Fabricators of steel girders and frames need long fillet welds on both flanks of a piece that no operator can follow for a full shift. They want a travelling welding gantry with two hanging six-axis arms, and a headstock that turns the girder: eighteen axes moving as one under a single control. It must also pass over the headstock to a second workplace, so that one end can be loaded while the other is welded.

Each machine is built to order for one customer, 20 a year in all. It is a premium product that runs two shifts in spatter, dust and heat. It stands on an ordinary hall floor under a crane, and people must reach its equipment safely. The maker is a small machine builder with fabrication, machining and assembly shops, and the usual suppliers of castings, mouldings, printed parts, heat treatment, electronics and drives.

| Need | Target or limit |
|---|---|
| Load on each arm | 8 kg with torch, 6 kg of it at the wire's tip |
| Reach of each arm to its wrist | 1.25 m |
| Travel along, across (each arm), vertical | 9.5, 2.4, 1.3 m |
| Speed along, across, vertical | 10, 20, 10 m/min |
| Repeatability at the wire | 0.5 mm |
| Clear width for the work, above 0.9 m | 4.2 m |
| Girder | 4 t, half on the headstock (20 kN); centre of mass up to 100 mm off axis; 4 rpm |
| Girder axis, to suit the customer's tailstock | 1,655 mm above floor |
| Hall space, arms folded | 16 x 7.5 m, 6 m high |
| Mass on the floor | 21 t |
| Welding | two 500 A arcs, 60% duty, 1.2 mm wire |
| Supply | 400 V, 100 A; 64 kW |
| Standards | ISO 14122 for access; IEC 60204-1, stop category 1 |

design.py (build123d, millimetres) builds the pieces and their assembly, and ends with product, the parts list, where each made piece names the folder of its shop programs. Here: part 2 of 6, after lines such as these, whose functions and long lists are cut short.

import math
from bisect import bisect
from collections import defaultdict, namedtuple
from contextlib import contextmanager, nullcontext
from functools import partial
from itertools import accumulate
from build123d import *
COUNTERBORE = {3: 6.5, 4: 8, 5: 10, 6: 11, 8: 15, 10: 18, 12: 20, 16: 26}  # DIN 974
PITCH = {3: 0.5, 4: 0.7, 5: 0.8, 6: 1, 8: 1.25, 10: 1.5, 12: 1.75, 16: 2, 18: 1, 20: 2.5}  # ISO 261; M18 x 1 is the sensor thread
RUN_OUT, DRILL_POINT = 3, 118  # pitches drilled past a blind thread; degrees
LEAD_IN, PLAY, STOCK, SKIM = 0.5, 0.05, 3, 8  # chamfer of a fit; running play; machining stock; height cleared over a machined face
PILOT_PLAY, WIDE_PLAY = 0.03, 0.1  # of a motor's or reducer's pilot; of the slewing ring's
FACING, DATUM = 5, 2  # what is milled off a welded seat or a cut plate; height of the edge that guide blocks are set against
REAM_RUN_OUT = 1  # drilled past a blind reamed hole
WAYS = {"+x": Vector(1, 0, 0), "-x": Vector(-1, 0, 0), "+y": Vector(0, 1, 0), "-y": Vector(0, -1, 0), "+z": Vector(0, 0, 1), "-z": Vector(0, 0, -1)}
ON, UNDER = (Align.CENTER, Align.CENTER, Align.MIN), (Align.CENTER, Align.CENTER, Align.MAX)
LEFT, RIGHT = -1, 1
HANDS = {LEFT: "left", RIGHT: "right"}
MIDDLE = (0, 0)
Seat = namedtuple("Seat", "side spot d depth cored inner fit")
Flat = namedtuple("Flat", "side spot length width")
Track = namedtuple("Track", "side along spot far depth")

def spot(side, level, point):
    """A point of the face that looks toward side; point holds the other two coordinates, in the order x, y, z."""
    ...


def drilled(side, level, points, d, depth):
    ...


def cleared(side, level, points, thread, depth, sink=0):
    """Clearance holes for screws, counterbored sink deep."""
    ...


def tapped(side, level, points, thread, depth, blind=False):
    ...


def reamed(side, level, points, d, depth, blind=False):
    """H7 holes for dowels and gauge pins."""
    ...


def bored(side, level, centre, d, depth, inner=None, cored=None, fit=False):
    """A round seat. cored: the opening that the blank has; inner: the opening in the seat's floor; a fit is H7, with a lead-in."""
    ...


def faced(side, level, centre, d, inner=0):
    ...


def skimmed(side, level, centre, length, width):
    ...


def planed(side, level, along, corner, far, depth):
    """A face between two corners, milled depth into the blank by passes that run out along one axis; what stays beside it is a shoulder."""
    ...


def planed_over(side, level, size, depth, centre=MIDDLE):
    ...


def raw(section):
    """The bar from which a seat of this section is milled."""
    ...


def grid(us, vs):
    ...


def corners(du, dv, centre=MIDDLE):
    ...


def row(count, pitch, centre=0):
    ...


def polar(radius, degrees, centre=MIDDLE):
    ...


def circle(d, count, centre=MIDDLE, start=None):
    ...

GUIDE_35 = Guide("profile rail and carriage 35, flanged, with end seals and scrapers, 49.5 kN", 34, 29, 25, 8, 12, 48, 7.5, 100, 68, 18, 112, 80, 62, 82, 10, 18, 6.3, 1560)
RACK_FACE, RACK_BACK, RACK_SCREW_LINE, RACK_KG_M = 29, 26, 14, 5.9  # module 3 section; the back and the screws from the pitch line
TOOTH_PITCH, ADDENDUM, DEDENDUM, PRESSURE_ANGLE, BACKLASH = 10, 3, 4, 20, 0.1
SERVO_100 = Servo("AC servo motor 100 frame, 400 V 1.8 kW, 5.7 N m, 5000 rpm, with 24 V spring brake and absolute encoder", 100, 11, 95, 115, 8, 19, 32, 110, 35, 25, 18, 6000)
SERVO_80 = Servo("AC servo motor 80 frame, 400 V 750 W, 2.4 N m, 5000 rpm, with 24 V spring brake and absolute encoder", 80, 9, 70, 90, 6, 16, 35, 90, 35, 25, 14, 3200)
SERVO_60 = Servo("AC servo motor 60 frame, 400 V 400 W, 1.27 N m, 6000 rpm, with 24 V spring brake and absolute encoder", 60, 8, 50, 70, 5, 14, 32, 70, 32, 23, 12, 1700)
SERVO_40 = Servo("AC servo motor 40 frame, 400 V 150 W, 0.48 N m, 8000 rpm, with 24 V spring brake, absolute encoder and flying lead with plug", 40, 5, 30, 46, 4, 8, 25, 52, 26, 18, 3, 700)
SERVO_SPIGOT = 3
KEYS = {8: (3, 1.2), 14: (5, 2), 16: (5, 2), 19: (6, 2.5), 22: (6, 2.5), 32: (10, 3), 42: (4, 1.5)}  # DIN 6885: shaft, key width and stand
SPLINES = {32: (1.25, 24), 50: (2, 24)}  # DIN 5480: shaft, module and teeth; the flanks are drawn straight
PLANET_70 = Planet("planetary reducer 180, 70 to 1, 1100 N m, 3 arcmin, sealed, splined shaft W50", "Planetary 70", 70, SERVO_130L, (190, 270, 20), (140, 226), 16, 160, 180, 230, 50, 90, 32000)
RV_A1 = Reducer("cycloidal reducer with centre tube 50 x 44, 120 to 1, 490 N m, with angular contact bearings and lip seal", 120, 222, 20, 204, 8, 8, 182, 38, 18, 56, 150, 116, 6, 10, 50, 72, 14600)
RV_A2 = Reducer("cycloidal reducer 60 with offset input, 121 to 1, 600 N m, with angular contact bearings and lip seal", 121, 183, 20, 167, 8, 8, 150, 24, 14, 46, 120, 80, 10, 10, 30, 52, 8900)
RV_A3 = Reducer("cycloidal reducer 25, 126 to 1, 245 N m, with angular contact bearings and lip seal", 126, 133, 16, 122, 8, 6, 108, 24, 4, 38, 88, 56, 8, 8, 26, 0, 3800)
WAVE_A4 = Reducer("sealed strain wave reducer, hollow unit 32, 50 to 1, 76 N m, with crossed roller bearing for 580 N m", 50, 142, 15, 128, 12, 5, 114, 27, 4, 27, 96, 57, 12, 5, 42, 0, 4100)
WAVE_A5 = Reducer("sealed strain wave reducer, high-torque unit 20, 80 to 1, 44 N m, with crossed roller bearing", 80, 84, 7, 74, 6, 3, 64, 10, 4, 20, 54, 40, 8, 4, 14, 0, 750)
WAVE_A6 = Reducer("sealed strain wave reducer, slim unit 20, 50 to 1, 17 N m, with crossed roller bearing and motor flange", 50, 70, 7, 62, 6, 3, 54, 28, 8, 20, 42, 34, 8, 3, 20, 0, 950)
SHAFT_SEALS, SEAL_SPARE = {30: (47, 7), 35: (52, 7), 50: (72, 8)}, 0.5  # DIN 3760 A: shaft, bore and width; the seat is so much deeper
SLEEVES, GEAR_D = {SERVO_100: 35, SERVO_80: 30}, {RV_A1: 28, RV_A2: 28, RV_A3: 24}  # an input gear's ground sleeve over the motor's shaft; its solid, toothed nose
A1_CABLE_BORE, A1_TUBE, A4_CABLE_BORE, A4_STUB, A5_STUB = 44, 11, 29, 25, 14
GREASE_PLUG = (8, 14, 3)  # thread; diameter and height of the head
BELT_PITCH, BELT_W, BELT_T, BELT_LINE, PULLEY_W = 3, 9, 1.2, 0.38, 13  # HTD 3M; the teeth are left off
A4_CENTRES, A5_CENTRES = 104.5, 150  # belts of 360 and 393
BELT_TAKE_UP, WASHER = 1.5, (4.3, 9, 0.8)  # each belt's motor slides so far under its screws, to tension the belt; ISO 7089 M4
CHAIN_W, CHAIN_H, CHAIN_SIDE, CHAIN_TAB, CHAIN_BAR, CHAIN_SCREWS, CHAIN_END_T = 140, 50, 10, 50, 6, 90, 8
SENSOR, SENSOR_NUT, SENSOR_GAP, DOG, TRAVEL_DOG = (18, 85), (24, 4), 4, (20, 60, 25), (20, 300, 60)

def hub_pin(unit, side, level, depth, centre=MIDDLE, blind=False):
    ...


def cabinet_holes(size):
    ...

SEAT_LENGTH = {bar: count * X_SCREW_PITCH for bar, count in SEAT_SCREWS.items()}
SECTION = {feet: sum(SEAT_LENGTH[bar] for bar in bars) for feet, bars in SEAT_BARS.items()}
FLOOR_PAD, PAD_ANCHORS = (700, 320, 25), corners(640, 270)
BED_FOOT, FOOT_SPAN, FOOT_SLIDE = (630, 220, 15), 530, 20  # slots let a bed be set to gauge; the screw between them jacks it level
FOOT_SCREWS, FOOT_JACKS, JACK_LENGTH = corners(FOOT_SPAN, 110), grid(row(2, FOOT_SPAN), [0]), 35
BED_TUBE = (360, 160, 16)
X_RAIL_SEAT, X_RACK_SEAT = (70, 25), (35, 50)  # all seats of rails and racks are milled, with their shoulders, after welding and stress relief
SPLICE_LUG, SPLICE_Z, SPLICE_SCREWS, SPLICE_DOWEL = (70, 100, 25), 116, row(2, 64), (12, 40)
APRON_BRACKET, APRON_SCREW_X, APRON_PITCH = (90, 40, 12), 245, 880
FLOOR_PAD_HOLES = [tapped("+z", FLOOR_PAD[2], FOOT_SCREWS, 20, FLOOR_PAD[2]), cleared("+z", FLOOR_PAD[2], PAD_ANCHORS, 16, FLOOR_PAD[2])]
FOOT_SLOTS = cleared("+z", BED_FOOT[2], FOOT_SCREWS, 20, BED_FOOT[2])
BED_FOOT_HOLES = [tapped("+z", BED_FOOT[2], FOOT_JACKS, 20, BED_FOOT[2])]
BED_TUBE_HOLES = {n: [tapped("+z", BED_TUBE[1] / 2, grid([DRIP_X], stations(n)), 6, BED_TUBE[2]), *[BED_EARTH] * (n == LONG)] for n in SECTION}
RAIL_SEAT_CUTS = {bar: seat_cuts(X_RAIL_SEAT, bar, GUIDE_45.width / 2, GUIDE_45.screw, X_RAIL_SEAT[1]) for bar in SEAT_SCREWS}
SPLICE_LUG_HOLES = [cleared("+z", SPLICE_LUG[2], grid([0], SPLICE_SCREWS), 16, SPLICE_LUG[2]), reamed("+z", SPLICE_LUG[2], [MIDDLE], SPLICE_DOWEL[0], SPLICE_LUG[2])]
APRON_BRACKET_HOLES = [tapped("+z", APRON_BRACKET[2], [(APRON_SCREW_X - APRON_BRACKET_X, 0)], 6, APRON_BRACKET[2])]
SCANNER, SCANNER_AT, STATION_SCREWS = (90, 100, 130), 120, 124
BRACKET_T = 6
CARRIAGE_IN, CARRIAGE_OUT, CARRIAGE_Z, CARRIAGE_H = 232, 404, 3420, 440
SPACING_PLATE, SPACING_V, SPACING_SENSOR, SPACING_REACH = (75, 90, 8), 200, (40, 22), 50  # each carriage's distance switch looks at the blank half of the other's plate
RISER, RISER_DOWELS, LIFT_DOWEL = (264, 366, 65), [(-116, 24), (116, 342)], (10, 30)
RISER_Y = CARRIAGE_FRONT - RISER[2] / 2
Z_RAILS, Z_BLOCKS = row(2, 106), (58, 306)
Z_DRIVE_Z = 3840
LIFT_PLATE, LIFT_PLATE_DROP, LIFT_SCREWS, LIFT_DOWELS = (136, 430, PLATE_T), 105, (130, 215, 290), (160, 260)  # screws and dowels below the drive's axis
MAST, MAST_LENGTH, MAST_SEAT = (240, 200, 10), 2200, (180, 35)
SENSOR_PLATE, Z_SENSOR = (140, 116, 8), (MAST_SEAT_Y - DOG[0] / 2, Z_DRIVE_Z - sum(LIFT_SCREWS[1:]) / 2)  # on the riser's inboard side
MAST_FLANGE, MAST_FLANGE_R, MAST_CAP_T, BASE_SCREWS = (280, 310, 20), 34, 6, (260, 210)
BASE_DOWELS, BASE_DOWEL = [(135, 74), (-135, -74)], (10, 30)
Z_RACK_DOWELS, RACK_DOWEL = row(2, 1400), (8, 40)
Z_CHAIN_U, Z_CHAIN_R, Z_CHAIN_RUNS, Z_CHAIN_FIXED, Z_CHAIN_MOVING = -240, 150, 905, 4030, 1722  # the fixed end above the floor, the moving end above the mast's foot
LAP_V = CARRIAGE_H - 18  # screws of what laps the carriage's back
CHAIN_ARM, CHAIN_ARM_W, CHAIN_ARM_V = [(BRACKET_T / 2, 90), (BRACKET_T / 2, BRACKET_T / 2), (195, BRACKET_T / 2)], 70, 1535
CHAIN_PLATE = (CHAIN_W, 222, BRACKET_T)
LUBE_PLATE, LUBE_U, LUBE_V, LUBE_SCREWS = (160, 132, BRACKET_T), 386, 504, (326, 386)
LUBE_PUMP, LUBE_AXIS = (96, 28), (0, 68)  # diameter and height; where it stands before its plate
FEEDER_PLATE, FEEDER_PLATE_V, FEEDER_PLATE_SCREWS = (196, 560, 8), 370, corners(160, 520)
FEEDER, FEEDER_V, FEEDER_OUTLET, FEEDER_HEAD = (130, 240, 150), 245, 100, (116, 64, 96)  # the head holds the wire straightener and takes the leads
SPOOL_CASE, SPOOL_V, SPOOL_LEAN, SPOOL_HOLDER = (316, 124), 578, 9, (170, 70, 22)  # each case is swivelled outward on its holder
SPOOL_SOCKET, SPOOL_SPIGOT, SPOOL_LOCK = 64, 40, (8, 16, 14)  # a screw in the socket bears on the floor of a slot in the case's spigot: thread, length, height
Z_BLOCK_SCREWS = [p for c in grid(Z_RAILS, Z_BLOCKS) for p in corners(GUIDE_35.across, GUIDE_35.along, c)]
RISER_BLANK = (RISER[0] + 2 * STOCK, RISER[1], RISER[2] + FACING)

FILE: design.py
RISER_FACES = [planed_over("-z", 0, RISER_BLANK, FACING - DATUM, (0, RISER[1] / 2)), planed("+z", RISER[2], "+y", (Z_RAILS[0] - GUIDE_35.block / 2, 0), (RISER_BLANK[0] / 2, RISER[1]), DATUM),
               *(planed(side, s * RISER[0] / 2, "+y", (0, 0), (RISER[1], RISER[2] + DATUM), STOCK) for side, s in (("+x", 1), ("-x", -1)))]
RISER_EDGE_DOWELS = {s: reamed(side, s * RISER[0] / 2, [(Z_DRIVE_Z - drop - CARRIAGE_Z, RISER[2] / 2) for drop in LIFT_DOWELS], LIFT_DOWEL[0], 17, True) for side, s in (("+x", 1), ("-x", -1))}
RISER_HOLES = [cleared("+z", RISER[2] + DATUM, Z_BLOCK_SCREWS, GUIDE_35.thread, RISER_BLANK[2]), reamed("-z", 0, RISER_DOWELS, LIFT_DOWEL[0], 17, True), *RISER_EDGE_DOWELS.values(),
               *(tapped(side, s * RISER[0] / 2, [(Z_DRIVE_Z - drop - CARRIAGE_Z, RISER[2] / 2) for drop in LIFT_SCREWS], 12, 22, True) for side, s in (("+x", 1), ("-x", -1)))]
SPACING_PLATE_HOLES = [cleared("+z", SPACING_PLATE[2], grid([0], row(2, 60)), 6, SPACING_PLATE[2]), tapped("+z", SPACING_PLATE[2], [SPACING_SENSOR], SENSOR[0], SPACING_PLATE[2])]
LIFT_RACK_HOLES = [reamed("+z", RACK_FACE, grid(Z_RACK_DOWELS, [RACK_SCREW_LINE]), RACK_DOWEL[0], RACK_FACE)]
SENSOR_PLATE_HOLES = [cleared("+z", SENSOR_PLATE[2], grid([0], row(2, LIFT_SCREWS[2] - LIFT_SCREWS[1])), 12, SENSOR_PLATE[2]), tapped("+z", SENSOR_PLATE[2], [(Z_SENSOR[0] - RISER_Y, 0)], SENSOR[0], SENSOR_PLATE[2])]
MAST_FLANGE_CUTS = [cleared("+z", MAST_FLANGE[2], corners(*BASE_SCREWS[::-1]), 16, MAST_FLANGE[2] + FACING), reamed("+z", MAST_FLANGE[2], [p[::-1] for p in BASE_DOWELS], BASE_DOWEL[0], MAST_FLANGE[2]),
                    planed_over("-z", 0, MAST_FLANGE, FACING)]
CHAIN_ARM_HOLES = [cleared("+x", BRACKET_T, grid([0], (35, 70)), 8, BRACKET_T), tapped("-z", 0, grid(row(2, CHAIN_SCREWS, -Z_CHAIN_U - MAST[0] / 2), [0]), 6, BRACKET_T)]
CHAIN_PLATE_V = Z_CHAIN_MOVING - CHAIN_PLATE[1] / 2
CHAIN_PLATE_HOLES = [cleared("+z", BRACKET_T, grid(row(2, CHAIN_SCREWS), (CHAIN_ARM_V - CHAIN_PLATE_V, (CHAIN_PLATE[1] - CHAIN_TAB) / 2)), 6, BRACKET_T)]
LUBE_PLATE_V = CARRIAGE_H - 36 + LUBE_PLATE[1] / 2
LUBRICATOR_HOLES = [cleared("+z", 6, grid(row(2, 116), [LUBE_PUMP[1] / 2]), 6, 6)]
LUBE_PLATE_HOLES = [cleared("-z", 0, grid(row(3, LUBE_SCREWS[1] - LUBE_SCREWS[0]), [LAP_V - LUBE_PLATE_V]), 8, BRACKET_T), tapped("+z", BRACKET_T, [(p.X, p.Y + LUBE_V - LUBE_PLATE_V) for p in LUBRICATOR_HOLES[0].spots], 6, BRACKET_T)]
FEEDER_HOLES = [cleared("+z", 6, corners(FEEDER[0] + 24, FEEDER[1] - 60), 6, 6)]
SPOOL_HOLDER_HOLES = [cleared("+z", 6, corners(SPOOL_HOLDER[0] - 20, SPOOL_HOLDER[1] - 24), 6, 6)]
SPOOL_LOCK_HOLES = [tapped("+x", SPOOL_SOCKET / 2, [(0, SPOOL_LOCK[2])], SPOOL_LOCK[0], (SPOOL_SOCKET - SPOOL_SPIGOT) / 2 + 1)]
FEEDER_PLATE_HOLES = [cleared("+z", FEEDER_PLATE[2], FEEDER_PLATE_SCREWS, 8, FEEDER_PLATE[2]),
                      tapped("+z", FEEDER_PLATE[2], [(p.X, p.Y + v - FEEDER_PLATE_V) for holes, v in ((FEEDER_HOLES, FEEDER_V), (SPOOL_HOLDER_HOLES, SPOOL_V)) for p in holes[0].spots], 6, FEEDER_PLATE[2])]

# ---------------------------------------------------------------- headstock
FLOOR_PLATE, FLOOR_PLATE_Y = (1960, 3800, 25), 2700
ANCHORS = [*grid(row(6, 335), row(2, 3560)), *grid(row(2, 1675), row(4, 1000))]
PEDESTAL_W, PEDESTAL_D, PEDESTAL_Y, PEDESTAL_TOP, PEDESTAL_T, FRONT_T = 1150, 900, 1435, 2240, 12, 35
PEDESTAL_BASE, PEDESTAL_SCREWS = (1210, 940, 25), grid(row(2, 1000), row(3, 340))
PEDESTAL_Z = FLOOR_PLATE[2] + PEDESTAL_BASE[2]
PEDESTAL_H, PEDESTAL_IN = PEDESTAL_TOP - PEDESTAL_Z, PEDESTAL_W - 2 * PEDESTAL_T
CREST_D, CREST_H, ROOF_DROP, VENT = 430, 190, 190, (610, 70)
SHELVES, SHELF_D = (450, 900, PEDESTAL_H - CREST_H - PEDESTAL_T), CREST_D + PEDESTAL_T - FRONT_T
DOOR, DOOR_SCREWS = (PEDESTAL_W, 976, 3), row(2, 800)
DOORS, PEDESTAL_PORT = row(2, 980, 1000), (780, 70)
ROOF_SLOPE, ROOF = math.degrees(math.atan2(ROOF_DROP, PEDESTAL_D - CREST_D - PEDESTAL_T)), (PEDESTAL_IN, 490, 5)
SPINDLE_Z, FACEPLATE_TURN = 1655, 45
FACEPLATE, FACEPLATE_BORE, FACEPLATE_SKIM = (1120, 1120, 73), 210, 2
T_SLOTS, T_SLOT = row(15, 70), (22, 37, 16, 38)  # DIN 650 - 22: throat, width and height of the foot, depth
SLEW_BORE, SLEW_RACE, SLEW_H, SLEW_FIXED_H, SLEW_GAP = 470, 590, 75, 60, 10
SLEW_MODULE, SLEW_TEETH, SLEW_PINION_TEETH, SLEW_FACE = 6, 120, 18, 50
SLEW_CENTRES = SLEW_MODULE * (SLEW_TEETH + SLEW_PINION_TEETH) / 2
SLEW_RIM, SLEW_RECESS = SLEW_MODULE * (SLEW_TEETH - 4), 3  # each ring is centred in a milled recess
SLEW_BACKLASH, MESH_SLIDE = 0.06, 1  # set with the guard off: the reducer slides in its bore, and a jack screw lifts it into mesh
MESH_BLOCK, MESH_SCREW = (60, 25, 25), (12, 50)
SLEW_INNER, SLEW_OUTER = circle(520, 12), circle(650, 12)
GEAR_GUARD, GEAR_GUARD_T, GEAR_GUARD_H = [(0, 385), (160, 385), (385, 160), (385, -160), (55, -490), (0, -490)], 3, SLEW_H - 2 * SLEW_RECESS - 5  # too close to the faceplate for a finger
GUARD_LUG, GUARD_LUGS = (36, 40, 12), row(2, 240)  # screwed from inside the pedestal; each half draws out sideways
GUARD_LUG_X = GEAR_GUARD[2][0] + (GEAR_GUARD_T + GUARD_LUG[0]) / 2
SLIP_RING, SLIP_RING_SCREWS = (240, 410, 8), circle(260, 12)  # bore, outside, thickness; its seat is left bare
BRUSH, BRUSHES, BRUSH_WALL, BRUSH_FLANGE, BRUSH_TAIL = (50, 80), row(2, 344), 6, (76, 150, 8), 40  # 40 cm2 for each arc; insulated, so that the pedestal and the bearing carry no current
BRUSH_REACH = FRONT_T - SLEW_RECESS + SLEW_H - SLIP_RING[2]
PEDESTAL_STOP = (120, 1480)  # on both sides
PENDANT, PENDANT_Z, CRADLE_WALL = (290, 220, 50), 1200, 6
SUPPLY_CABINET, SUPPLY_Y = (1160, 600, 2200), 3620
FEED_BOX, FEED_AT, FLOOR_EARTH = (200, 300, 160), (-3200, 2920), (-450, 3130)
SPINDLE_V = SPINDLE_Z - PEDESTAL_Z
HEAD_DRIVE = (0, SPINDLE_V - SLEW_CENTRES)

FLOOR_PLATE_HOLES = [cleared("+z", FLOOR_PLATE[2], ANCHORS, 20, FLOOR_PLATE[2]),
                     tapped("+z", FLOOR_PLATE[2], [(x, y + PEDESTAL_Y + PEDESTAL_D / 2 - FLOOR_PLATE_Y) for x, y in PEDESTAL_SCREWS], 20, FLOOR_PLATE[2]),
                     tapped("+z", FLOOR_PLATE[2], [(p.X, p.Y + SUPPLY_Y - FLOOR_PLATE_Y) for p in cabinet_holes(SUPPLY_CABINET).spots], 8, FLOOR_PLATE[2]),
                     tapped("+z", FLOOR_PLATE[2], [(FLOOR_EARTH[0], FLOOR_EARTH[1] - FLOOR_PLATE_Y)], 8, FLOOR_PLATE[2])]
PEDESTAL_BASE_HOLES = [cleared("+z", PEDESTAL_BASE[2], PEDESTAL_SCREWS, 20, PEDESTAL_BASE[2])]
BRUSH_HOLES = [cleared("-z", -BRUSH_FLANGE[2], grid([0], row(2, BRUSH_FLANGE[1] - 28)), 8, BRUSH_FLANGE[2])]
FACEPLATE_PINS = corners(1060, 1060)  # they hold it down for milling; at zero a gauge pin passes through one into the pedestal
GUARD_SCREWS = cleared("-z", 0, [(s * GUARD_LUG_X, SPINDLE_V + v) for s, v in grid(HANDS, GUARD_LUGS)], 8, FRONT_T)
PEDESTAL_FRONT_HOLES = [cleared("-z", 0, [(x, v + SPINDLE_V) for x, v in SLEW_INNER], 16, FRONT_T), tapped("-z", 0, corners(*PLANET_70.holes[::-1], HEAD_DRIVE), PLANET_70.screw, FRONT_T), GUARD_SCREWS,
                        tapped("-z", 0, [(x, SPINDLE_V + p.Y) for x, p in grid(BRUSHES, BRUSH_HOLES[0].spots)], 8, 16, True), reamed("+z", FRONT_T, [(FACEPLATE_PINS[0][0], SPINDLE_V + FACEPLATE_PINS[0][1])], 10, FRONT_T)]
PEDESTAL_FRONT_SEATS = [bored("+z", FRONT_T, HEAD_DRIVE, PLANET_70.pilot + MESH_SLIDE, FRONT_T), bored("+z", FRONT_T, (0, SPINDLE_V), SLEW_RACE, SLEW_RECESS, cored=FACEPLATE_BORE, fit=True)]
GUARD_LUG_HOLES = [tapped("+z", GUARD_LUG[2], [MIDDLE], 8, GUARD_LUG[2])]
MESH_BLOCK_HOLES = [tapped("-y", -MESH_BLOCK[1] / 2, [MIDDLE], MESH_SCREW[0], MESH_BLOCK[1])]
SLIP_RING_HOLES = [cleared("-z", 0, SLIP_RING_SCREWS, 6, SLIP_RING[2])]
PEDESTAL_SIDE_HOLES = [tapped("+x", PEDESTAL_D, [(door + v, PEDESTAL_T / 2) for door, v in grid(DOORS, DOOR_SCREWS)], 6, 12, True),
                       tapped("+z", PEDESTAL_T, grid(PEDESTAL_STOP[:1], row(2, STATION_SCREWS, PEDESTAL_STOP[1])), 6, PEDESTAL_T)]
CRADLE_HOLES = [cleared("+z", CRADLE_WALL, grid(row(2, 200), [-30]), 6, CRADLE_WALL)]
SUPPLY_CABINET_HOLES = [tapped("-y", -SUPPLY_CABINET[1] / 2, [(p.X, PENDANT_Z + p.Y) for p in CRADLE_HOLES[0].spots], 6, 10)]
DOOR_HOLES = [cleared("+z", DOOR[2], grid(row(2, PEDESTAL_W - PEDESTAL_T), DOOR_SCREWS), 6, DOOR[2])]
SLEW_FIXED_HOLES = [tapped("-z", 0, SLEW_INNER, 16, 32)]
SLEW_GEAR_HOLES = [cleared("-z", SLEW_GAP, SLEW_OUTER, 12, SLEW_H - SLEW_GAP, 12)]
FACEPLATE_TOOLING = reamed("-z", 0, FACEPLATE_PINS, 10, FACEPLATE[2] + FACEPLATE_SKIM)
FACEPLATE_HOLES = [tapped("-z", SLEW_RECESS, SLEW_OUTER, 12, 20, True), tapped("-z", SLEW_RECESS, SLIP_RING_SCREWS, 6, 14, True)]
FACEPLATE_CUTS = [planed_over("+z", FACEPLATE[2], FACEPLATE, FACEPLATE_SKIM), bored("+z", FACEPLATE[2], MIDDLE, FACEPLATE_BORE, FACEPLATE[2]), bored("-z", 0, MIDDLE, SLEW_RIM, SLEW_RECESS, cored=FACEPLATE_BORE, fit=True)]

# ---------------------------------------------------------------- arms, as if upright: x forward, z from the base toward the elbow
SHOULDER, UPPER_ARM, ELBOW_RISE, FOREARM, FLANGE_X = (170, 355), 610, 50, 620, 100
ARM_POSE = {LEFT: (-23, -88, 90, 0, 0, -15), RIGHT: (32, -80, 84, 66, -38, -25)}
ARM_RANGE = ((-185, 185), (-185, 65), (-138, 170), (-165, 165), (-115, 140), (-350, 350))
ARM_DRIVES = ((490, 1225, 200), (550, 1500, 175), (240, 612, 190), (70, 210, 430), (39, 96, 430), (16, 34, 630))  # rated and peak N m, the lesser of the reducer's and the geared motor's at 75 to 80%; degrees a second

# Revolved bodies are (radius, place along the axis[, corner radius]); bowed ones are rungs (one end, the other end, reach to both sides, fullness).
BASE_FOOT, BASE_H, BASE_DECK, A1_SEAT = (310, 280, 26), 201, (132, 153), 205
BASE_SHELL = [(0, 10), (138, 10), (133, BASE_H, 3), (0, BASE_H)]
BASE_CORE = [(0, -40), (122, -40), (126, -STOCK), (122, 132, 8), (30, 132), (29, 145), (0, 145)]
BASE_WELL = [(0, 145), (29, 145), (30, 156), (85, 156), (88, 148, 3), (122, 148, 6), (124, 202), (0, 202)]
BASE_BOSS, PANEL_X, PANEL_Z, PANEL_WINDOW = (52, 124, 132), -156, 70, 100
PANEL, PANEL_SCREWS, BOARD, BOARD_SCREWS, STANDOFF = (116, 116, 5), (100, 100), (64, 34, 1.6), corners(56, 26), 45
BRAKE_PITCH, BRAKE_ROW = 8, 11  # the brakes' plugs on the board; its input lies opposite
SOCKET, SOCKET_SCREWS, SOCKET_V = (32, 23, 36), corners(24, 24), 19  # M23, for the encoders
MOTOR_SOCKET, MOTOR_SOCKET_SCREWS, MOTOR_SOCKET_PORT, MOTOR_SOCKET_V = (93, 43, 5), corners(83, 32), (60, 35), -20  # heavy-duty connector, size 10 B
MOTOR_PLUG, SOCKET_BACK = (73, 43, 75), 10
ARM_LEADS, FLYING_LEAD = (11, 11, 11, 9, 9, 9), 6
A1_MOTOR, A1_MOTOR_Z, A2_SEAT, A2_MOTOR_Y, A2_INPUT_TURN = (-RV_A1.offset, 0), 280, -45, 17, 45
A2_MOTOR, A2_PLUGS, SLEEVE_BORE = polar(-RV_A2.offset, A2_INPUT_TURN, SHOULDER), circle(58, 2, SHOULDER, A2_INPUT_TURN + 90), 42
TURRET_DISC = [(0, 199), (143, 199), (145, 222, 5), (112, 252, 14), (0, 261)]
TURRET_PAD = [(0, 215), (68, 215), (68, 282), (0, 286)]
TURRET_RIM = [(0, -48), (102, -48), (103, -10), (0, -10)]
TURRET_NICHE = [(0, 20), (75, 20), (79, 160), (0, 160)]  # the A2 motor sits in it
TURRET_HEAD_R, TURRET_HEAD = 108, [(0, -33, 40, 3.6), (22, -31, 39, 3.4), (42, -28, 37, 3.2), (60, -23, 31, 3), (75, -15, 20, 2.5), (86, -5, 6, 2)]  # degrees round the head, reach, fullness
TURRET_NECK = [(14, 230, 122, 214, -92, 88, 2.6), (21, 262, 166, 232, -76, 58, 3), (28, 302, 204, 248, -52, 42, 3.4), (50, 368, 230, 264, -38, 40, 3.6),
               *((*polar(TURRET_HEAD_R, 135 - turn, SHOULDER), *polar(TURRET_HEAD_R, turn - 45, SHOULDER), *rest) for turn, *rest in TURRET_HEAD)]
TURRET_A1_CORE = [(0, 155), (88, 164), (88, 240), (0, 240)]
TURRET_A2_CORE = [(0, -90), (69, -90), (72, -48), (72, -24), (68, -24), (68, -7, 8), (0, -7)]
SKIRT, A2_CAP, A3_SEAT, A3_CAP, HUB_WALL, CAP_WALL = -49, -144, -45, -136, 14, 10
A2_FACE, A3_FACE = A2_SEAT - RV_A2.out, A3_SEAT - RV_A3.out
LINK_WALL = 9
UPPER_LINK = [(-40, 104, -40, -104, -104, 104, 2), (-70, 104, -82, -104, -104, 104, 2), (-90, 108, -130, -88, -100, 100, 2.2), (-101, 122, -178, -10, -90, 92, 2.6),
              (-108, 160, -196, 110, -68, 78, 3), (-113, 290, -202, 290, -52, 72, 3.2), (-107, 430, -192, 450, -47, 69, 3.2), (-99, 505, -173, 580, -61, 70, 2.8),
              (-91, 527, -138, 662, -74, 75, 2.3), (-72, 532, -90, 687, -78, 78, 2), (-40, 532, -40, 688, -78, 78, 2)]
UPPER_LINK_ROOM = [(-112, 60, -160, 20, -40, 40, 3), (-113, 124, -182, 76, -62, 68, 3), (-119, 190, -190, 170, -52, 66, 3), (-122, 290, -193, 290, -43, 63, 3.2),
                   (-116, 430, -183, 448, -38, 60, 3.2), (-108, 510, -170, 545, -44, 56, 3), (-104, 570, -150, 590, -28, 28, 3)]
A2_HUB = [(0, -110), (74, -110), (69, -147), (0, -151)]
A3_HUB = [(0, -104), (60, -104), (56, -139), (0, -142)]
A2_HUB_CORE = [(0, -8), (91, -15), (91, -84), (22, -84), (22, -108), (84, -108, 6), (74, -134, 8), (52, -134), (52, -146), (67, -146), (68, -222), (0, -227)]
A3_HUB_CORE = [(0, -11), (66, -16), (66, -76), (14, -76), (14, -100), (63, -100, 5), (53, -126, 5), (39, -126), (39, -138), (54, -138), (55, -208), (0, -212)]
HARNESS_PORTS, HARNESS_PORT_D, HARNESS_WALL = {190: -198, 440: -191}, 40, 14  # place along the link, and its outer face there
PRESSURE_RINGS = {RV_A2: (60, 100, 5), RV_A3: (38, 74, 5)}  # they spread the hub screws' preload over the aluminium: bore, outside, thickness
CAPS = {"shoulder": (128, 117), "elbow": (102, 91), "belt": (78, 64), "pulley": (64, 54), "wrist": (67, 58)}  # diameter, screw circle
CAP_T, CAP_CROWN, CAP_PORT, CAP_PORT_X = 4, 5, 22, -12
A3_MOTOR_Y, A4_SEAT, A4_MOTOR_X = 21, 190, 120
A4_MOTOR_Z = ELBOW_RISE + A4_CENTRES
ELBOW_BARREL, ELBOW_NICHE = [(0, -48), (74, -48), (76, 0), (75, 24, 14), (0, 24)], [(0, 24), (60, 24), (64, 70), (0, 70)]
ELBOW_BODY = [(5, -66, 66, -20, 38, 4, 0), (70, -56, 92, -42, 47, 3.5, 0), (125, -28, 108, -59, 59, 3, 0), (178, -19, 119, -69, 69, 2.2, 0)]
ELBOW_ROOM = [(80, -34, 82, -34, 37, 3.5, 0), (125, -18, 99, -50, 50, 3, 0), (166, -10, 109, -58, 58, 2.3, 0)]
ELBOW_NOSE = [(0, 164), (74, 170, 4), (74, 192), (0, 197)]
ELBOW_EAR = [(70, 124, 172, -50, 50, 4, 0), (150, 122, 170, -46, 46, 4, 0), (185, 124, 166, -36, 36, 3.5, 0), (197, 130, 160, -23, 23, 3, 0), (203, 138, 152, -9, 9, 2.5, 0)]
ELBOW_EAR_ROOM = [(80, 132, 161, -37, 37, 4, 0), (150, 132, 161, -34, 34, 4, 0), (186, 133, 157, -24, 24, 4, 0)]
ELBOW_PAD = [(0, 114), (42, 117.5), (42, 134), (0, 134)]
ELBOW_A3_CORE = [(0, -76), (48, -76), (51, -48), (51, 2, 6), (18.5, 2), (18.5, 24), (16, 50), (0, 50)]
ELBOW_A4_CORE = [(0, 156), (53, 156), (53, 222), (0, 226)]
ELBOW_MOTOR_CORE = [(0, 91), (22, 93), (22, 222), (0, 224)]
ELBOW_PULLEY_BOSS = [(0, 160), (33, 160), (33, 192.5), (0, 195)]  # through it the belt is laid on the motor's pulley, and its tension is felt
ELBOW_WINDOW, ELBOW_WINDOW_Y = (122, 45), 64
ELBOW_WINDOW_BOSS, ELBOW_WINDOW_CORE = [(0, 20), (42, 20), (40, 67), (0, 67)], [(0, 20), (25, 20), (25, 67), (22, 92), (0, 92)]
A4_FACE = A4_SEAT + WAVE_A4.out
A4_BELT_X = A4_SEAT - WAVE_A4.depth - A4_STUB + PULLEY_W / 2
ROOT_X, ROOT_BORE, ROOT_DEPTH, ROOT_SCREWS = A4_FACE + 14 - FOREARM, 84, 42, (12, 30)
ADAPTER = [(14, 0), (48, 0), (48, -2.5), (48.5, -3), (54, -3), (54, 14), (41.98, 14), (41.98, 53), (41, 54), (33.5, 54), (33.5, 9), (14.5, 9), (14, 8.5)]
CABLE_SLEEVE = [(11, -82), (13, -82), (13, 0), (13.98, 1), (13.98, 9), (17, 9), (17, 12), (11, 12)]  # lines the spinning bore of A4
FORK_R, FORK_WAIST_R, FORK_TAIL, FORK_GAP, FORK_THROAT, DRIVE_CHEEK, IDLE_CHEEK = 46, 250, 150, 38, 86, 53, -49
A5_MOTOR = (-A5_CENTRES, 0)
FOREARM_COLLAR = [(0, ROOT_X - 6), (53, ROOT_X - 2), (53, ROOT_X + 44, 6), (40, ROOT_X + 62), (0, ROOT_X + 62)]
FOREARM_BODY = [(-365, -45, 45, -46, 46, 2.5, 0), (-320, -45, 48, -45, 45, 3.2, 0), (-265, -47, 51, -44, 44, 3.8, 0), (-210, -47, 51, -43, 43, 3.8, 0), (-150, -46, 50, -42, 42, 3.8, 0)]
FOREARM_ROOT_CORE = [(0, ROOT_X - 38), (39, ROOT_X - 35), (39, ROOT_X + 39), (30, ROOT_X + 50), (0, ROOT_X + 50)]
FOREARM_BAY_CORE = [(0, -80), (35, -78), (35, 37, 4), (28, 39), (28, 84), (0, 85)]
FOREARM_RECESSES, FOREARM_RECESS = row(3, 66, -220), (48, 46, 40.5)
COVER_SCREWS, COVER_WALL, COVER_RIM, BELT_COVER_H, LEAD_COVER_H = [*grid([-70], row(2, 54)), (-256, 0)], 3, 1.5, 29, 17
COVER_CROWN = [(0, 0, FORK_TAIL), (0.45, 2.5, 100), (0.8, 10, 56), (1, 23, 25)]  # share of the height, inset of the outline, length of the tail
PLUG_BLOCK, PLUG_BLOCK_X, PLUG_PITCH = (20, 34, 11), -98, 11  # under the lead cover; the wrist motors' flying leads are plugged in here
WRIST_HALF, A5_FACE, A5_WALL, WRIST_TAIL, A6_SEAT = 35, 33, 8, -60, 68
A5_SEAT = A5_FACE + WAVE_A5.out
A5_BELT_Y = A5_SEAT + WAVE_A5.depth + A5_STUB - PULLEY_W / 2

WRIST_BODY = [(0, -66), (33.5, -62.5), (34, 18, 30), (36, 44, 20), (36, 70.5), (0, 74)]
WRIST_BARREL = [(0, -38), (31, -38), (32, 0), (31, 38), (0, 38)]
WRIST_CORE = [(0, -95), (24.5, -92), (24.5, 100), (0, 103)]
BEARING, BEARING_FLOAT = (40, 52, 7), 1  # 61808: pressed on the trunnion, and sliding in the wrist
TRUNNION_SEAT, TRUNNION_PCD = 54, 66
TRUNNION = [(14, 0), (19.5, 0), (20.005, 0.5), (20.005, 7), (22, 7), (22, 11), (26.35, 11), (26.85, 11.5), (26.85, 21), (38, 21), (38, 25), (14, 25)]  # free in its seat, so that it centres on the wrist's axis before it is screwed tight
MOTOR_PLATE, MOTOR_PLATE_PCD = (80, 5), 68
TOOL_PILOT, TOOL_PCD, TOOL_SPIGOT, TORCH_PCD, TOOL_DOWEL = 25, 40, 3, 58, 12
TOOL_FLANGE = [(TOOL_PILOT / 2, 0), (WAVE_A6.hub / 2, 0), (WAVE_A6.hub / 2, -1.5), (31, -1.5), (31, 6), (25, 6), (25, 12), (TOOL_PILOT / 2 + LEAD_IN, 12), (TOOL_PILOT / 2, 12 - LEAD_IN)]  # ISO 9409-1-40-4-M6, with its 25 H7 bore and 6 H7 pin
MOUNT, TORCH_BODY, TORCH_NECK, TORCH_BEND, NOZZLE = (72, 70), (42, 110), (20, 60, 100, 30), 22, (24, 70)  # neck: diameter, straight, bend radius, straight
TORCH_INLET, STICK_OUT = (0, 50, 42), 15
HOSE_SLACK = {LEFT: [(-300, -170, 340), (-170, -200, 375), (-120, -290, 250), (-280, -170, 110)], RIGHT: [(-200, 90, 220), (-140, 220, 360), (-220, 80, 460), (-40, -230, 250)]}  # about 1.3 m of hose, for the wrist's whole range
# The wire buffer lies outboard of the elbow, on a lug of the upper arm; its outline and its arm's are taken from the axis of A3
WIRE_BUFFER, WIRE_BUFFER_T, BUFFER_PORTS = [(-230, 80), (-60, 106), (120, 106), (120, 156), (-70, 204), (-230, 126)], 40, [(-230, 103), (120, 131)]
BUFFER_LUG, BUFFER_LUG_Z, BUFFER_LUG_SCREWS = [(0, -92), (20, -95), (20, -139), (0, -140)], 80, row(2, 22)
BUFFER_ARM, BUFFER_ARM_T, BUFFER_SCREWS = [(-22, 62), (22, 62), (70, 116), (70, 146), (-70, 146), (-70, 116)], 8, grid(row(2, 104), [131])


def reducer_seat(unit, side, level, centre, inner):
    """Pilot bore and threads for a reducer's case."""
    return [bored(side, level, centre, unit.body, unit.depth + 1, inner, fit=True), tapped(side, level, circle(unit.pcd, unit.count, centre), unit.screw, 2 * unit.screw + 1, True)]


def seal_seat(shaft, side, level, centre, cored=0):
    od, width = SHAFT_SEALS[shaft]
    return bored(side, level, centre, od, width + SEAL_SPARE, cored=cored, fit=True)


def servo_seat(servo, side, level, centre, wall, cored=0, aside=0, plugs=None):
    """Pilot, shaft seal and threads for a servo; beside it, the grease inlet and outlet of its reducer."""
    recess, plugs = SERVO_SPIGOT + 1, plugs or grid([centre[0] + aside], row(2, servo.frame + GREASE_PLUG[1] + 2, centre[1]))
    return [bored(side, level, centre, servo.pilot, recess, cored=cored, fit=True), seal_seat(SLEEVES[servo], side, level - recess, centre, cored),
            tapped(side, level, circle(servo.pcd, 4, centre), servo.screw, 1.5 * servo.screw + 3, True),
            drilled(side, level, plugs, 5, wall + 2), tapped(side, level, plugs, GREASE_PLUG[0], 10, True)]


def hub_seat(unit, centre, face, cap_y, cap):
    """One end of the upper arm: the skirt over the reducer, the pilot, screws and pin of its output, and the seats of the ring and the cap."""
    return [cleared("-y", face - HUB_WALL, circle(unit.hub_pcd, unit.hub_count, centre), unit.hub_screw, HUB_WALL), hub_pin(unit, "+y", face, HUB_WALL + STOCK, centre),
            bored("-y", face - HUB_WALL - 6, centre, PRESSURE_RINGS[unit][1] + 1, 6, cored=20),
            faced("+y", SKIRT, centre, unit.od + 46, unit.od - 6), bored("+y", SKIRT, centre, unit.od + 5, SKIRT - face - 4, 20), bored("+y", face + 4, centre, unit.hub, 4, 20, 20, True),
            faced("-y", cap_y, centre, cap[0] + 3, cap[0] - 40)]


# Holes by which the castings that are wider than the vise are screwed down for milling
BASE_TOOLING = drilled("+z", 148, circle(210, 4), 9, 16)
TURRET_TOOLING = drilled("-z", A1_SEAT - 6, circle(256, 2), 9, 48)
UPPER_ARM_TOOLING = drilled("-y", -200, [*grid(row(2, 72), [140]), (0, 498)], 10, 106)

# Each joint is mastered where gauge pins in its two holes stand in one plane: A2 at -90 degrees, A3 at 90, the others at 0
GAUGE_HOLES = {link: [reamed(side, level, [place], 4, 4, True) for side, level, place in holes] for link, holes in {
    "base": [("+x", 133.5, (0, 190))], "turret": [("+x", 144.5, (0, 212)), ("+x", SHOULDER[0] + 102, (-40, SHOULDER[1]))],
    "upper arm": [("+x", 104, (-59, 0)), ("-x", -78, (-59, UPPER_ARM))], "elbow": [("-x", -75, (-35, 0)), ("-z", ELBOW_RISE - 74, (182, 0))],
    "forearm": [("-z", -53, (ROOT_X + 10, 0)), ("+z", FORK_R, (0, -44))], "wrist": [("+z", 34, MIDDLE), ("+y", 36, (50, 0))], "flange": [("+x", 31, (0, 2.5))]}.items()}

A1_FACE = A1_SEAT - RV_A1.out
A1_FLOOR = A1_SEAT + RV_A1.depth + 1
A1_TUBE_SEAL = seal_seat(RV_A1.bore, "-z", A1_FLOOR, MIDDLE)
MOTOR_SEATS = {1: servo_seat(SERVO_100, "+z", A1_MOTOR_Z, A1_MOTOR, A1_MOTOR_Z - A1_FLOOR, aside=10), 2: servo_seat(SERVO_100, "+y", A2_MOTOR_Y, A2_MOTOR, 24, plugs=A2_PLUGS), 3: servo_seat(SERVO_80, "+y", A3_MOTOR_Y, MIDDLE, 21, 35)}
BASE_PINS, A1_PIN = reamed("-z", 0, BASE_DOWELS, BASE_DOWEL[0], 16, True), hub_pin(RV_A1, "+z", A1_FACE, 11, blind=True)
BASE_CUTS = [cleared("-z", BASE_DECK[0] - 2, circle(RV_A1.hub_pcd, RV_A1.hub_count), RV_A1.hub_screw, A1_FACE - BASE_DECK[0] + 2, 5),
             skimmed("-z", 0, MIDDLE, BASE_FOOT[0] + 24, BASE_FOOT[1] + 6), tapped("-z", 0, corners(*BASE_SCREWS), 16, BASE_FOOT[2]), BASE_PINS, A1_PIN,
             faced("+z", BASE_DECK[1], MIDDLE, 180, 56), bored("+z", BASE_DECK[1], MIDDLE, RV_A1.hub, BASE_DECK[1] - A1_FACE, 56, 56, True),
             skimmed("-x", PANEL_X, (0, 66), 140, 144), bored("-x", PANEL_X, (0, PANEL_Z), PANEL_WINDOW, 46, cored=0), tapped("-x", PANEL_X, corners(*PANEL_SCREWS, (0, PANEL_Z)), 5, 10, True)]
TURRET_CUTS = [faced("-z", A1_SEAT, MIDDLE, 296, 170), *reducer_seat(RV_A1, "-z", A1_SEAT, MIDDLE, 0), A1_TUBE_SEAL,
               bored("-z", A1_FLOOR, MIDDLE, RV_A1.bore + 2, A1_TUBE, cored=0), bored("-z", A1_FLOOR, MIDDLE, A1_CABLE_BORE, 42, cored=0),
               faced("+z", A1_MOTOR_Z, A1_MOTOR, 140), *MOTOR_SEATS[1], bored("+z", A1_MOTOR_Z, A1_MOTOR, SLEEVE_BORE, A1_MOTOR_Z - A1_FLOOR + 1, cored=0),
               faced("-y", A2_SEAT, SHOULDER, 212, 138), *reducer_seat(RV_A2, "-y", A2_SEAT, SHOULDER, 130),
               faced("+y", A2_MOTOR_Y, A2_MOTOR, 144), *MOTOR_SEATS[2], bored("+y", A2_MOTOR_Y, A2_MOTOR, SLEEVE_BORE, A2_MOTOR_Y - A2_SEAT - RV_A2.depth, cored=0)]
SHOULDER_CUTS = hub_seat(RV_A2, MIDDLE, A2_FACE, A2_CAP, CAPS["shoulder"])
ELBOW_END_CUTS = hub_seat(RV_A3, (0, UPPER_ARM), A3_FACE, A3_CAP, CAPS["elbow"])
HUB_CAP_HOLES = [tapped("-y", y, circle(CAPS[cap][1], 4, (0, z)), 4, CAP_WALL + 1) for cap, y, z in (("shoulder", A2_CAP, 0), ("elbow", A3_CAP, UPPER_ARM))]
HARNESS_CUTS = [bored("-y", y, (0, z), HARNESS_PORT_D, HARNESS_WALL + 2, cored=0) for z, y in HARNESS_PORTS.items()]
UPPER_ARM_CUTS = [*SHOULDER_CUTS, *ELBOW_END_CUTS, *(faced("-y", y, (0, z), HARNESS_PORT_D + 10) for z, y in HARNESS_PORTS.items()), *HARNESS_CUTS,
                  faced("-y", A3_CAP, (0, UPPER_ARM + BUFFER_LUG_Z), 64), tapped("-y", A3_CAP, grid(BUFFER_LUG_SCREWS, [UPPER_ARM + BUFFER_LUG_Z]), 6, 14, True)]
ELBOW_CUTS = [faced("-y", A3_SEAT, MIDDLE, 164, 96), *reducer_seat(RV_A3, "-y", A3_SEAT, MIDDLE, 96),
              faced("+y", A3_MOTOR_Y, MIDDLE, 116, 32), *MOTOR_SEATS[3],
              faced("+y", ELBOW_WINDOW_Y, ELBOW_WINDOW, 86, 40), tapped("+y", ELBOW_WINDOW_Y, circle(CAPS["belt"][1], 4, ELBOW_WINDOW), 4, 8, True),
              faced("+x", A4_SEAT, (0, ELBOW_RISE), 154, 100), *reducer_seat(WAVE_A4, "+x", A4_SEAT, (0, ELBOW_RISE), 100),
              faced("+x", A4_SEAT, (0, A4_MOTOR_Z), 72, 40), tapped("+x", A4_SEAT, circle(CAPS["pulley"][1], 4, (0, A4_MOTOR_Z)), 4, 8, True),
              faced("-x", A4_MOTOR_X, (0, A4_MOTOR_Z), 88, 40), bored("-x", A4_MOTOR_X, (0, A4_MOTOR_Z), SERVO_60.pilot + BELT_TAKE_UP, 18, cored=42),
              tapped("-x", A4_MOTOR_X, circle(SERVO_60.pcd, 4, (0, A4_MOTOR_Z)), 4, 9, True)]
CHEEK = ((FORK_R - A5_CENTRES - FORK_TAIL) / 2, 0), FORK_R + A5_CENTRES + FORK_TAIL + 6, 2 * FORK_R + 4  # middle, length and height of its milled face
PLUG_BLOCK_HOLES = [cleared("+z", 3, grid([0], row(2, PLUG_BLOCK[1] + 10)), 4, 3)]
FOREARM_CUTS = [*(cleared(side, s * 54, [(ROOT_X + x, 0) for x in ROOT_SCREWS], 6, 13, 4) for side, s in (("+y", 1), ("-y", -1))),
                faced("-x", ROOT_X, MIDDLE, 112, 74), bored("-x", ROOT_X, MIDDLE, ROOT_BORE, ROOT_DEPTH, 60, fit=True),
                skimmed("+y", DRIVE_CHEEK, *CHEEK), bored("+y", DRIVE_CHEEK, MIDDLE, WAVE_A5.od + 1, DRIVE_CHEEK - A5_SEAT + WAVE_A5.flange, cored=0),
                bored("+y", A5_SEAT - WAVE_A5.flange, MIDDLE, WAVE_A5.body, 9, cored=0, fit=True), tapped("+y", A5_SEAT - WAVE_A5.flange, circle(WAVE_A5.pcd, WAVE_A5.count), WAVE_A5.screw, 9),
                tapped("+y", DRIVE_CHEEK, [*circle(MOTOR_PLATE_PCD, 4, A5_MOTOR), *COVER_SCREWS[:2]], 4, 9, True), tapped("+y", DRIVE_CHEEK, COVER_SCREWS[2:], 4, 12),
                skimmed("-y", IDLE_CHEEK, *CHEEK), bored("-y", IDLE_CHEEK, MIDDLE, TRUNNION_SEAT, 12, cored=0, fit=True), tapped("-y", IDLE_CHEEK, [*circle(TRUNNION_PCD, 4), *COVER_SCREWS], 4, 12),
                tapped("-y", IDLE_CHEEK, [(PLUG_BLOCK_X, p.Y) for p in PLUG_BLOCK_HOLES[0].spots], 4, 8, True)]
ROOT_PIN = reamed("+z", 54, [(ROOT_X + ROOT_DEPTH / 2, 0)], 6, 13)
WRIST_SCREWS = circle(WAVE_A5.hub_pcd, WAVE_A5.hub_count)
WRIST_CUTS = [cleared("+y", A5_FACE, WRIST_SCREWS, WAVE_A5.hub_screw, A5_WALL + 6), faced("+x", A6_SEAT, MIDDLE, 82, 44),
              bored("+x", A6_SEAT, MIDDLE, WAVE_A6.body, WAVE_A6.depth + 10, cored=48, fit=True), tapped("+x", A6_SEAT, circle(WAVE_A6.pcd, WAVE_A6.count), WAVE_A6.screw, 7, True),
              faced("-x", WRIST_TAIL, MIDDLE, 82, 44), tapped("-x", WRIST_TAIL, circle(CAPS["wrist"][1], 4), 4, 8, True),
              faced("+y", WRIST_HALF, MIDDLE, 72), bored("+y", WRIST_HALF, MIDDLE, WAVE_A5.hub, WRIST_HALF - A5_FACE, cored=0, fit=True),
              faced("-y", -WRIST_HALF, MIDDLE, 72), bored("-y", -WRIST_HALF, MIDDLE, BEARING[1] + 0.02, BEARING[2] + BEARING_FLOAT, cored=0, fit=True), bored("-y", BEARING[2] - WRIST_HALF, MIDDLE, 48, WRIST_HALF - BEARING[2] + A5_FACE - A5_WALL, cored=0)]
ADAPTER_HOLES = [cleared("+z", 9, circle(WAVE_A4.hub_pcd, WAVE_A4.hub_count), WAVE_A4.hub_screw, 9), reamed("+y", 42, [(0, 14 + ROOT_DEPTH / 2)], ROOT_PIN.d, 10),
                 *(tapped(side, s * 42, [(0, 14 + x) for x in ROOT_SCREWS], 6, 10) for side, s in (("+x", 1), ("-x", -1)))]
TRUNNION_HOLES = [cleared("+z", 25, circle(TRUNNION_PCD, 4), 4, 4)]
MOTOR_PLATE_HOLES = [cleared("+z", MOTOR_PLATE[1], circle(MOTOR_PLATE_PCD, 4), 4, MOTOR_PLATE[1])._replace(d=4 + BELT_TAKE_UP), tapped("+z", MOTOR_PLATE[1], circle(SERVO_40.pcd, 4), SERVO_40.screw, MOTOR_PLATE[1]),
                     bored("-z", 0, MIDDLE, SERVO_40.pilot, MOTOR_PLATE[1], fit=True)]
TOOL_PIN, TORCH_PIN = reamed("+z", 12, [polar(TOOL_PCD / 2, 45)], 6, 7, True), reamed("+z", MOUNT[1], [(0, TORCH_PCD / 2)], 4, 7)
TOOL_FLANGE_HOLES = [cleared("+z", 12, circle(WAVE_A6.hub_pcd, WAVE_A6.hub_count), WAVE_A6.hub_screw, 12, 7), tapped("+z", 12, circle(TOOL_PCD, 4, start=0), 6, 12), TOOL_PIN]
MOUNT_HOLES = [cleared("+z", MOUNT[1], circle(TOOL_PCD, 4, start=0), 6, MOUNT[1], MOUNT[1] - 7), tapped("+z", MOUNT[1], circle(TORCH_PCD, 4), 5, 12), TORCH_PIN,
               reamed("-z", 0, [polar(TOOL_PCD / 2, 45)], TOOL_PIN.d, 7), reamed("+z", MOUNT[1], [MIDDLE], TOOL_PILOT, TOOL_SPIGOT + 1)]
TORCH_HOLES = [cleared("+z", 8, circle(TORCH_PCD, 4), 5, 8), reamed("+z", 8, [(TORCH_PCD / 2, 0)], TORCH_PIN.d, 8)]
RING_HOLES = {unit: [cleared("+z", ring[2], circle(unit.hub_pcd, unit.hub_count), unit.hub_screw, ring[2])] for unit, ring in PRESSURE_RINGS.items()}
CAP_HOLES = {name: [cleared("+z", CAP_T, circle(pcd, 4), 4, CAP_T)] for name, (_, pcd) in CAPS.items()}
COVER_HOLES = {h: [cleared("+z", h, COVER_SCREWS, 4, h, h - CAP_T)] for h in (BELT_COVER_H, LEAD_COVER_H)}
PANEL_HOLES = [cleared("+z", PANEL[2], corners(*PANEL_SCREWS), 5, PANEL[2]), tapped("+z", PANEL[2], [(u, v + SOCKET_V) for u, v in (*BOARD_SCREWS, *SOCKET_SCREWS)], 3, PANEL[2]),
               tapped("+z", PANEL[2], [(u, v + MOTOR_SOCKET_V) for u, v in MOTOR_SOCKET_SCREWS], 4, PANEL[2])]
MOTOR_SOCKET_HOLES = [cleared("+z", MOTOR_SOCKET[2], MOTOR_SOCKET_SCREWS, 4, MOTOR_SOCKET[2])]
SOCKET_HOLES = [cleared("+z", 3, SOCKET_SCREWS, 3, 3)]
BOARD_HOLES = [cleared("+z", BOARD[2], BOARD_SCREWS, 3, BOARD[2])._replace(d=3.2)]
BUFFER_ARM_HOLES = [cleared("+z", BUFFER_ARM_T, grid(BUFFER_LUG_SCREWS, [BUFFER_LUG_Z]), 6, BUFFER_ARM_T), cleared("-z", 0, BUFFER_SCREWS, 6, BUFFER_ARM_T)]
WIRE_BUFFER_HOLES = [tapped("-z", 0, BUFFER_SCREWS, 6, 14)]

# ---------------------------------------------------------------- materials and finishes
STEEL, C45, IRON, ALUMINIUM, COPPER, NYLON, POLYTHENE = "mild steel S235", "steel C45", "cast iron", "aluminium A356", "copper", "PA12", "HDPE"
GREY, PALE, WHITE, DARK, SLATE, BLACK = "#b4bcbc paint", "#c8d2d4 paint", "#e2e2de paint", "#4c4a42 paint", "#55565c paint", "#141416 paint"
RED, ORANGE, BLACKENED, BRIGHT, OILED = "#c4161c paint", "#f0600f paint", "blackened steel", "bright steel", "#857c6a steel"
RACK_SET = "rack and pinion set, 10 mm pitch, 29 wide, hardened and ground"
TRAVEL_CHAIN, CROSS_CHAIN, LIFT_CHAIN = (f"cable chain 140 x 50 with strain relief end brackets, {kind}" for kind in ("R225, open, gliding, 8.5 m", "R125, covered, 2.3 m", "R150, covered, 1.5 m"))
SLEWING_RING = "sealed four-point slewing bearing 470 x 732 with centring spigots and grease nipples in its bore, module 6, 120 ground teeth"
EARTH_BRUSH = "copper-graphite earth brush 50 x 80, 500 A, in insulating spring holder"
SAFETY_GATE = "self-closing safety gate 470 with weld-on hinge and torsion spring"
WIRE_SPOOL = "wire spool case on swivel holder, with 300 mm spool, 15 kg"


# ================================================================ features, each added to the part in hand
def at(origin=(0, 0, 0), up="+z", along=None):
    """A place: where a piece's origin lies, and where its z and x point."""
    return Plane(origin, WAYS[along or ("+y" if up[1] == "x" else "+x")], WAYS[up]).location


def machine(cuts):
    for cut in cuts:
        if isinstance(cut, Flat):
            with Locations(at(cut.spot, cut.side)):
                Box(cut.length, cut.width, SKIM, align=ON, mode=Mode.SUBTRACT)
            continue
        if isinstance(cut, Track):
            across = cut.far + WAYS[cut.side] * cut.depth - cut.spot
            with Locations(cut.spot + across / 2):
                Box(*map(abs, across), mode=Mode.SUBTRACT)
            continue
        r = cut.d / 2
        if isinstance(cut, Seat):
            mouth = [(r + LEAD_IN + 0.2, 0.2), (r, -LEAD_IN)] if cut.fit else [(r, 0.2 if cut.depth else SKIM)]
            outline, spots = [*mouth, (r, -cut.depth), (0, -cut.depth)], [cut.spot]
        else:
            mouth = [(COUNTERBORE[cut.thread] / 2, 0), (COUNTERBORE[cut.thread] / 2, -cut.sink), (r, -cut.sink)] if cut.sink else [(r, 0)]
            outline, spots = [*mouth, (r, -cut.depth), (0, -cut.depth)], cut.spots
            if cut.blind:
                core, deep = (r, cut.depth + REAM_RUN_OUT) if cut.fit else (tap_drill(cut.thread) / 2, cut.depth + RUN_OUT * PITCH[cut.thread])
                outline[-1 - cut.fit:] = [(core, -cut.depth), (core, -deep), (0, -deep - drill_tip(2 * core))][cut.fit:]
        with Locations(*(at(p, cut.side) for p in spots)):
            add(revolved([(0, outline[0][1]), *outline]), mode=Mode.SUBTRACT)


def pilot(d):
    """The spigot for a seat of diameter d."""
    return d - (WIDE_PLAY if d > 200 else PILOT_PLAY)


def tap_drill(thread):
    return round(thread - PITCH[thread] + 0.01, 1)


def drill_tip(d):
    return d / 2 / math.tan(math.radians(DRILL_POINT / 2))


def revolved(profile, axis="z", centre=MIDDLE):
    with BuildPart() as part:
        with BuildSketch(Plane.XZ) as half:
            Polygon(*(p[:2] for p in profile), align=None)
            for p in profile:
                if len(p) > 2:
                    fillet(half.vertices().sort_by_distance(p[:2])[0], p[2])
        revolve(axis=Axis.Z)
    return at(spot("+" + axis, 0, centre), "+" + axis) * part.part


def slab(width, depth, thickness, radius=0, centre=MIDDLE, bore=0, z=0, mode=Mode.ADD):
    with BuildSketch(Plane.XY.offset(z)) as outline:
        with Locations(centre):
            RectangleRounded(width, depth, radius) if radius else Rectangle(width, depth)
            if bore:
                Circle(bore / 2, mode=Mode.SUBTRACT)
    extrude(outline.sketch, thickness, mode=mode)


def rod(d, z0, z1, centre=MIDDLE, mode=Mode.ADD):
    with Locations((*centre, z0)):
        Cylinder(d / 2, z1 - z0, align=ON, mode=mode)


def bore(d, z0, z1, centre=MIDDLE):
    rod(d, z0, z1, centre, Mode.SUBTRACT)


def keyed(d, z0, z1, mode=Mode.ADD, end=0):
    """A shaft with its key, or a bore with its keyway."""
    width, stand = KEYS[d]
    rod(d, z0, z1, mode=mode)
    slab(2 * stand, width, z1 - z0 - 2 * end, centre=(d / 2, 0), z=z0 + end, mode=mode)


def splined(d, z0, z1, mode=Mode.ADD):
    module, teeth = SPLINES[d]
    flanks = ((-0.36, module), (-0.16, 0), (0.16, 0), (0.36, module))  # shares of a pitch, and depths
    with BuildSketch(Plane.XY.offset(z0)) as outline:
        Polygon(*(polar(d / 2 - deep, 360 * (k + share) / teeth) for k in range(teeth) for share, deep in flanks), align=None)
    extrude(outline.sketch, z1 - z0, mode=mode)


def stock(section, length, axis):
    """A sawn length, centred: a flat (width, height) or a box section (width, height, wall). The width lies along x, or along y if the length does."""
    with BuildSketch({"x": Plane.YZ, "y": Plane.XZ, "z": Plane.XY}[axis]) as outline:
        if len(section) == 2:
            Rectangle(*section)
        else:
            w, h, wall = section
            RectangleRounded(w, h, 1.5 * wall)
            RectangleRounded(w - 2 * wall, h - 2 * wall, wall / 2, mode=Mode.SUBTRACT)
    extrude(outline.sketch, length / 2, both=True)


def bend_radius(thickness):
    return thickness if thickness < 3 else 1.5 * thickness


def folded(profile, thickness, length, y=0):
    """Sheet folded along y; the profile is its middle line in x and z."""
    with BuildSketch(Plane.XZ.offset(-y)) as outline:
        with BuildLine():
            FilletPolyline(*profile, radius=bend_radius(thickness) + thickness / 2)
        trace(line_width=thickness)
    extrude(outline.sketch, length / 2, both=True)


def gear(teeth, pitch_r, addendum, dedendum, z0, z1, thinner=BACKLASH):
    """An involute wheel with a tooth on +x."""
    base = pitch_r * math.cos(math.radians(PRESSURE_ANGLE))
    involute = lambda r: math.degrees(math.tan(math.acos(base / r)) - math.acos(base / r))
    half = lambda r: 90 / teeth - math.degrees(thinner / 2 / pitch_r) + involute(pitch_r) - involute(max(r, base))
    root, tip = pitch_r - dedendum, pitch_r + addendum
    arcs = [(root, pitch_r, tip)] if root > base else [(base, (base + pitch_r) / 2, pitch_r), (pitch_r, (pitch_r + tip) / 2, tip)]
    with BuildLine() as tooth:
        for s in (-1, 1):
            for radii in arcs:
                ThreePointArc(*(polar(r, s * half(r)) for r in radii))
            if root < base:
                Line(polar(root, s * half(root)), polar(base, s * half(base)))
        Line(polar(tip, -half(tip)), polar(tip, half(tip)))
        Line(polar(root, half(root)), polar(root, 360 / teeth - half(root)))
    outline = Wire([edge.rotate(Axis.Z, 360 * k / teeth) for k in range(teeth) for edge in tooth.edges()])
    extrude(Pos(0, 0, z0) * Face(outline), z1 - z0, dir=(0, 0, 1))


def section(x, y0, y1, z0, z1, n, mid, slope):
    """The outline across X at x: y0 to y1 wide at height mid, z0 to z1 high. n: 2 an ellipse, 4 full. Both halves lean in from mid by slope, the draft."""
    y, half, edges = (y0 + y1) / 2, (y1 - y0) / 2, []
    for high in (z1 - mid, z0 - mid):
        lean = min(slope * abs(high), 0.6 * half)
        turns = [k * math.pi / 400 for k in range(401)]
        rise = [abs(math.sin(t)) ** (2 / n) if 0 < k < 400 else 0 for k, t in enumerate(turns)]
        fine = [Vector(x, y + (half - lean * r) * math.copysign(abs(math.cos(t)) ** (2 / n), math.cos(t)), mid + high * r) for t, r in zip(turns, rise)]
        run = [0, *accumulate((b - a).length for a, b in zip(fine, fine[1:]))]
        spots = [(bisect(run, s := run[-1] * k / 12) - 1, s) for k in range(1, 12)]
        points = [fine[0], *(fine[i] + (fine[i + 1] - fine[i]) * ((s - run[i]) / (run[i + 1] - run[i])) for i, s in spots), fine[-1]]
        ways = [Vector(0, -lean, way * high).normalized() * (run[-1] / 12) for way in (1, -1)]
        edges.append(Edge.make_spline(points, ways, parameters=list(range(13)), scale=False))
    return Wire(edges)


def even(rows, count=12):
    """Rows at even steps, on curves that pass through the given ones and never overshoot them."""
    steps = [math.hypot(b[0] - a[0], max(abs(v - u) for u, v in zip(a[1:5], b[1:5]))) for a, b in zip(rows, rows[1:])]
    rates = [[(v - u) / h for u, v in zip(a, b)] for a, b, h in zip(rows, rows[1:], steps)]
    slopes = [rates[0], *([2 * p * q / (p + q) if p * q > 0 else 0 for p, q in zip(a, b)] for a, b in zip(rates, rates[1:])), rates[-1]]
    out = []
    for i in range(count):
        s, k = i * sum(steps) / (count - 1), 0
        while k < len(steps) - 1 and s > steps[k]:
            s, k = s - steps[k], k + 1
        t, h = s / steps[k], steps[k]
        out.append([(1 + 2 * t) * (1 - t) ** 2 * a + t * (1 - t) ** 2 * h * p + t * t * (3 - 2 * t) * b + t * t * (t - 1) * h * q for a, b, p, q in zip(rows[k], rows[k + 1], slopes[k], slopes[k + 1])])
    return out


def sculpted(rows, plane=Plane.XY, wall=0, draft=2):
    """A smooth solid along the plane's x through rows (x, y0, y1, z0, z1, n, mid); with wall, the room inside it."""
    rows = [(x, y0 + wall, y1 - wall, z0 + wall, z1 - wall, n, mid) for x, y0, y1, z0, z1, n, mid in rows]
    return Solid.make_loft([plane * section(*r, math.tan(math.radians(draft))) for r in even(rows)])


def bowed(rungs, plane, count, draft=2):
    """A smooth solid that bends in the plane, its parting: each of its count sections stands square to the plane, on a rung."""
    sections = []
    for *ends, low, high, n in even(rungs, count):
        start, across = Vector(ends[:2]), Vector(ends[2:]) - Vector(ends[:2])
        upright = Plane(start, across.cross(WAYS["+z"]), WAYS["+z"])
        sections.append(plane * (upright * section(0, 0, across.length, low, high, n, 0, math.tan(math.radians(draft)))))
    return Solid.make_loft(sections)


# ================================================================ pieces
def make_floor_pad():
    with BuildPart() as part:
        slab(*FLOOR_PAD, radius=12)
        machine(FLOOR_PAD_HOLES)
    return part.part


def make_bed_foot():
    with BuildPart() as part:
        with BuildSketch():
            RectangleRounded(*BED_FOOT[:2], 12)
            with Locations(*FOOT_SCREWS):
                SlotCenterToCenter(FOOT_SLIDE, FOOT_SLOTS.d, mode=Mode.SUBTRACT)
        extrude(amount=BED_FOOT[2])
        machine(BED_FOOT_HOLES)
    return part.part


def make_splice_lug():
    with BuildPart() as part:
        slab(*SPLICE_LUG, radius=4)
        machine(SPLICE_LUG_HOLES)
    return part.part


def make_apron_bracket():
    with BuildPart() as part:
        slab(*APRON_BRACKET, radius=3)
        machine(APRON_BRACKET_HOLES)
    return part.part


def make_bed_tube(feet):
    with BuildPart() as part:
        stock(BED_TUBE, SECTION[feet], "y")
        machine(BED_TUBE_HOLES[feet])
    return part.part


def make_rail_seat(bar):
    with BuildPart() as part:
        stock(raw(X_RAIL_SEAT), SEAT_LENGTH[bar], "y")
        machine(RAIL_SEAT_CUTS[bar])
    return part.part
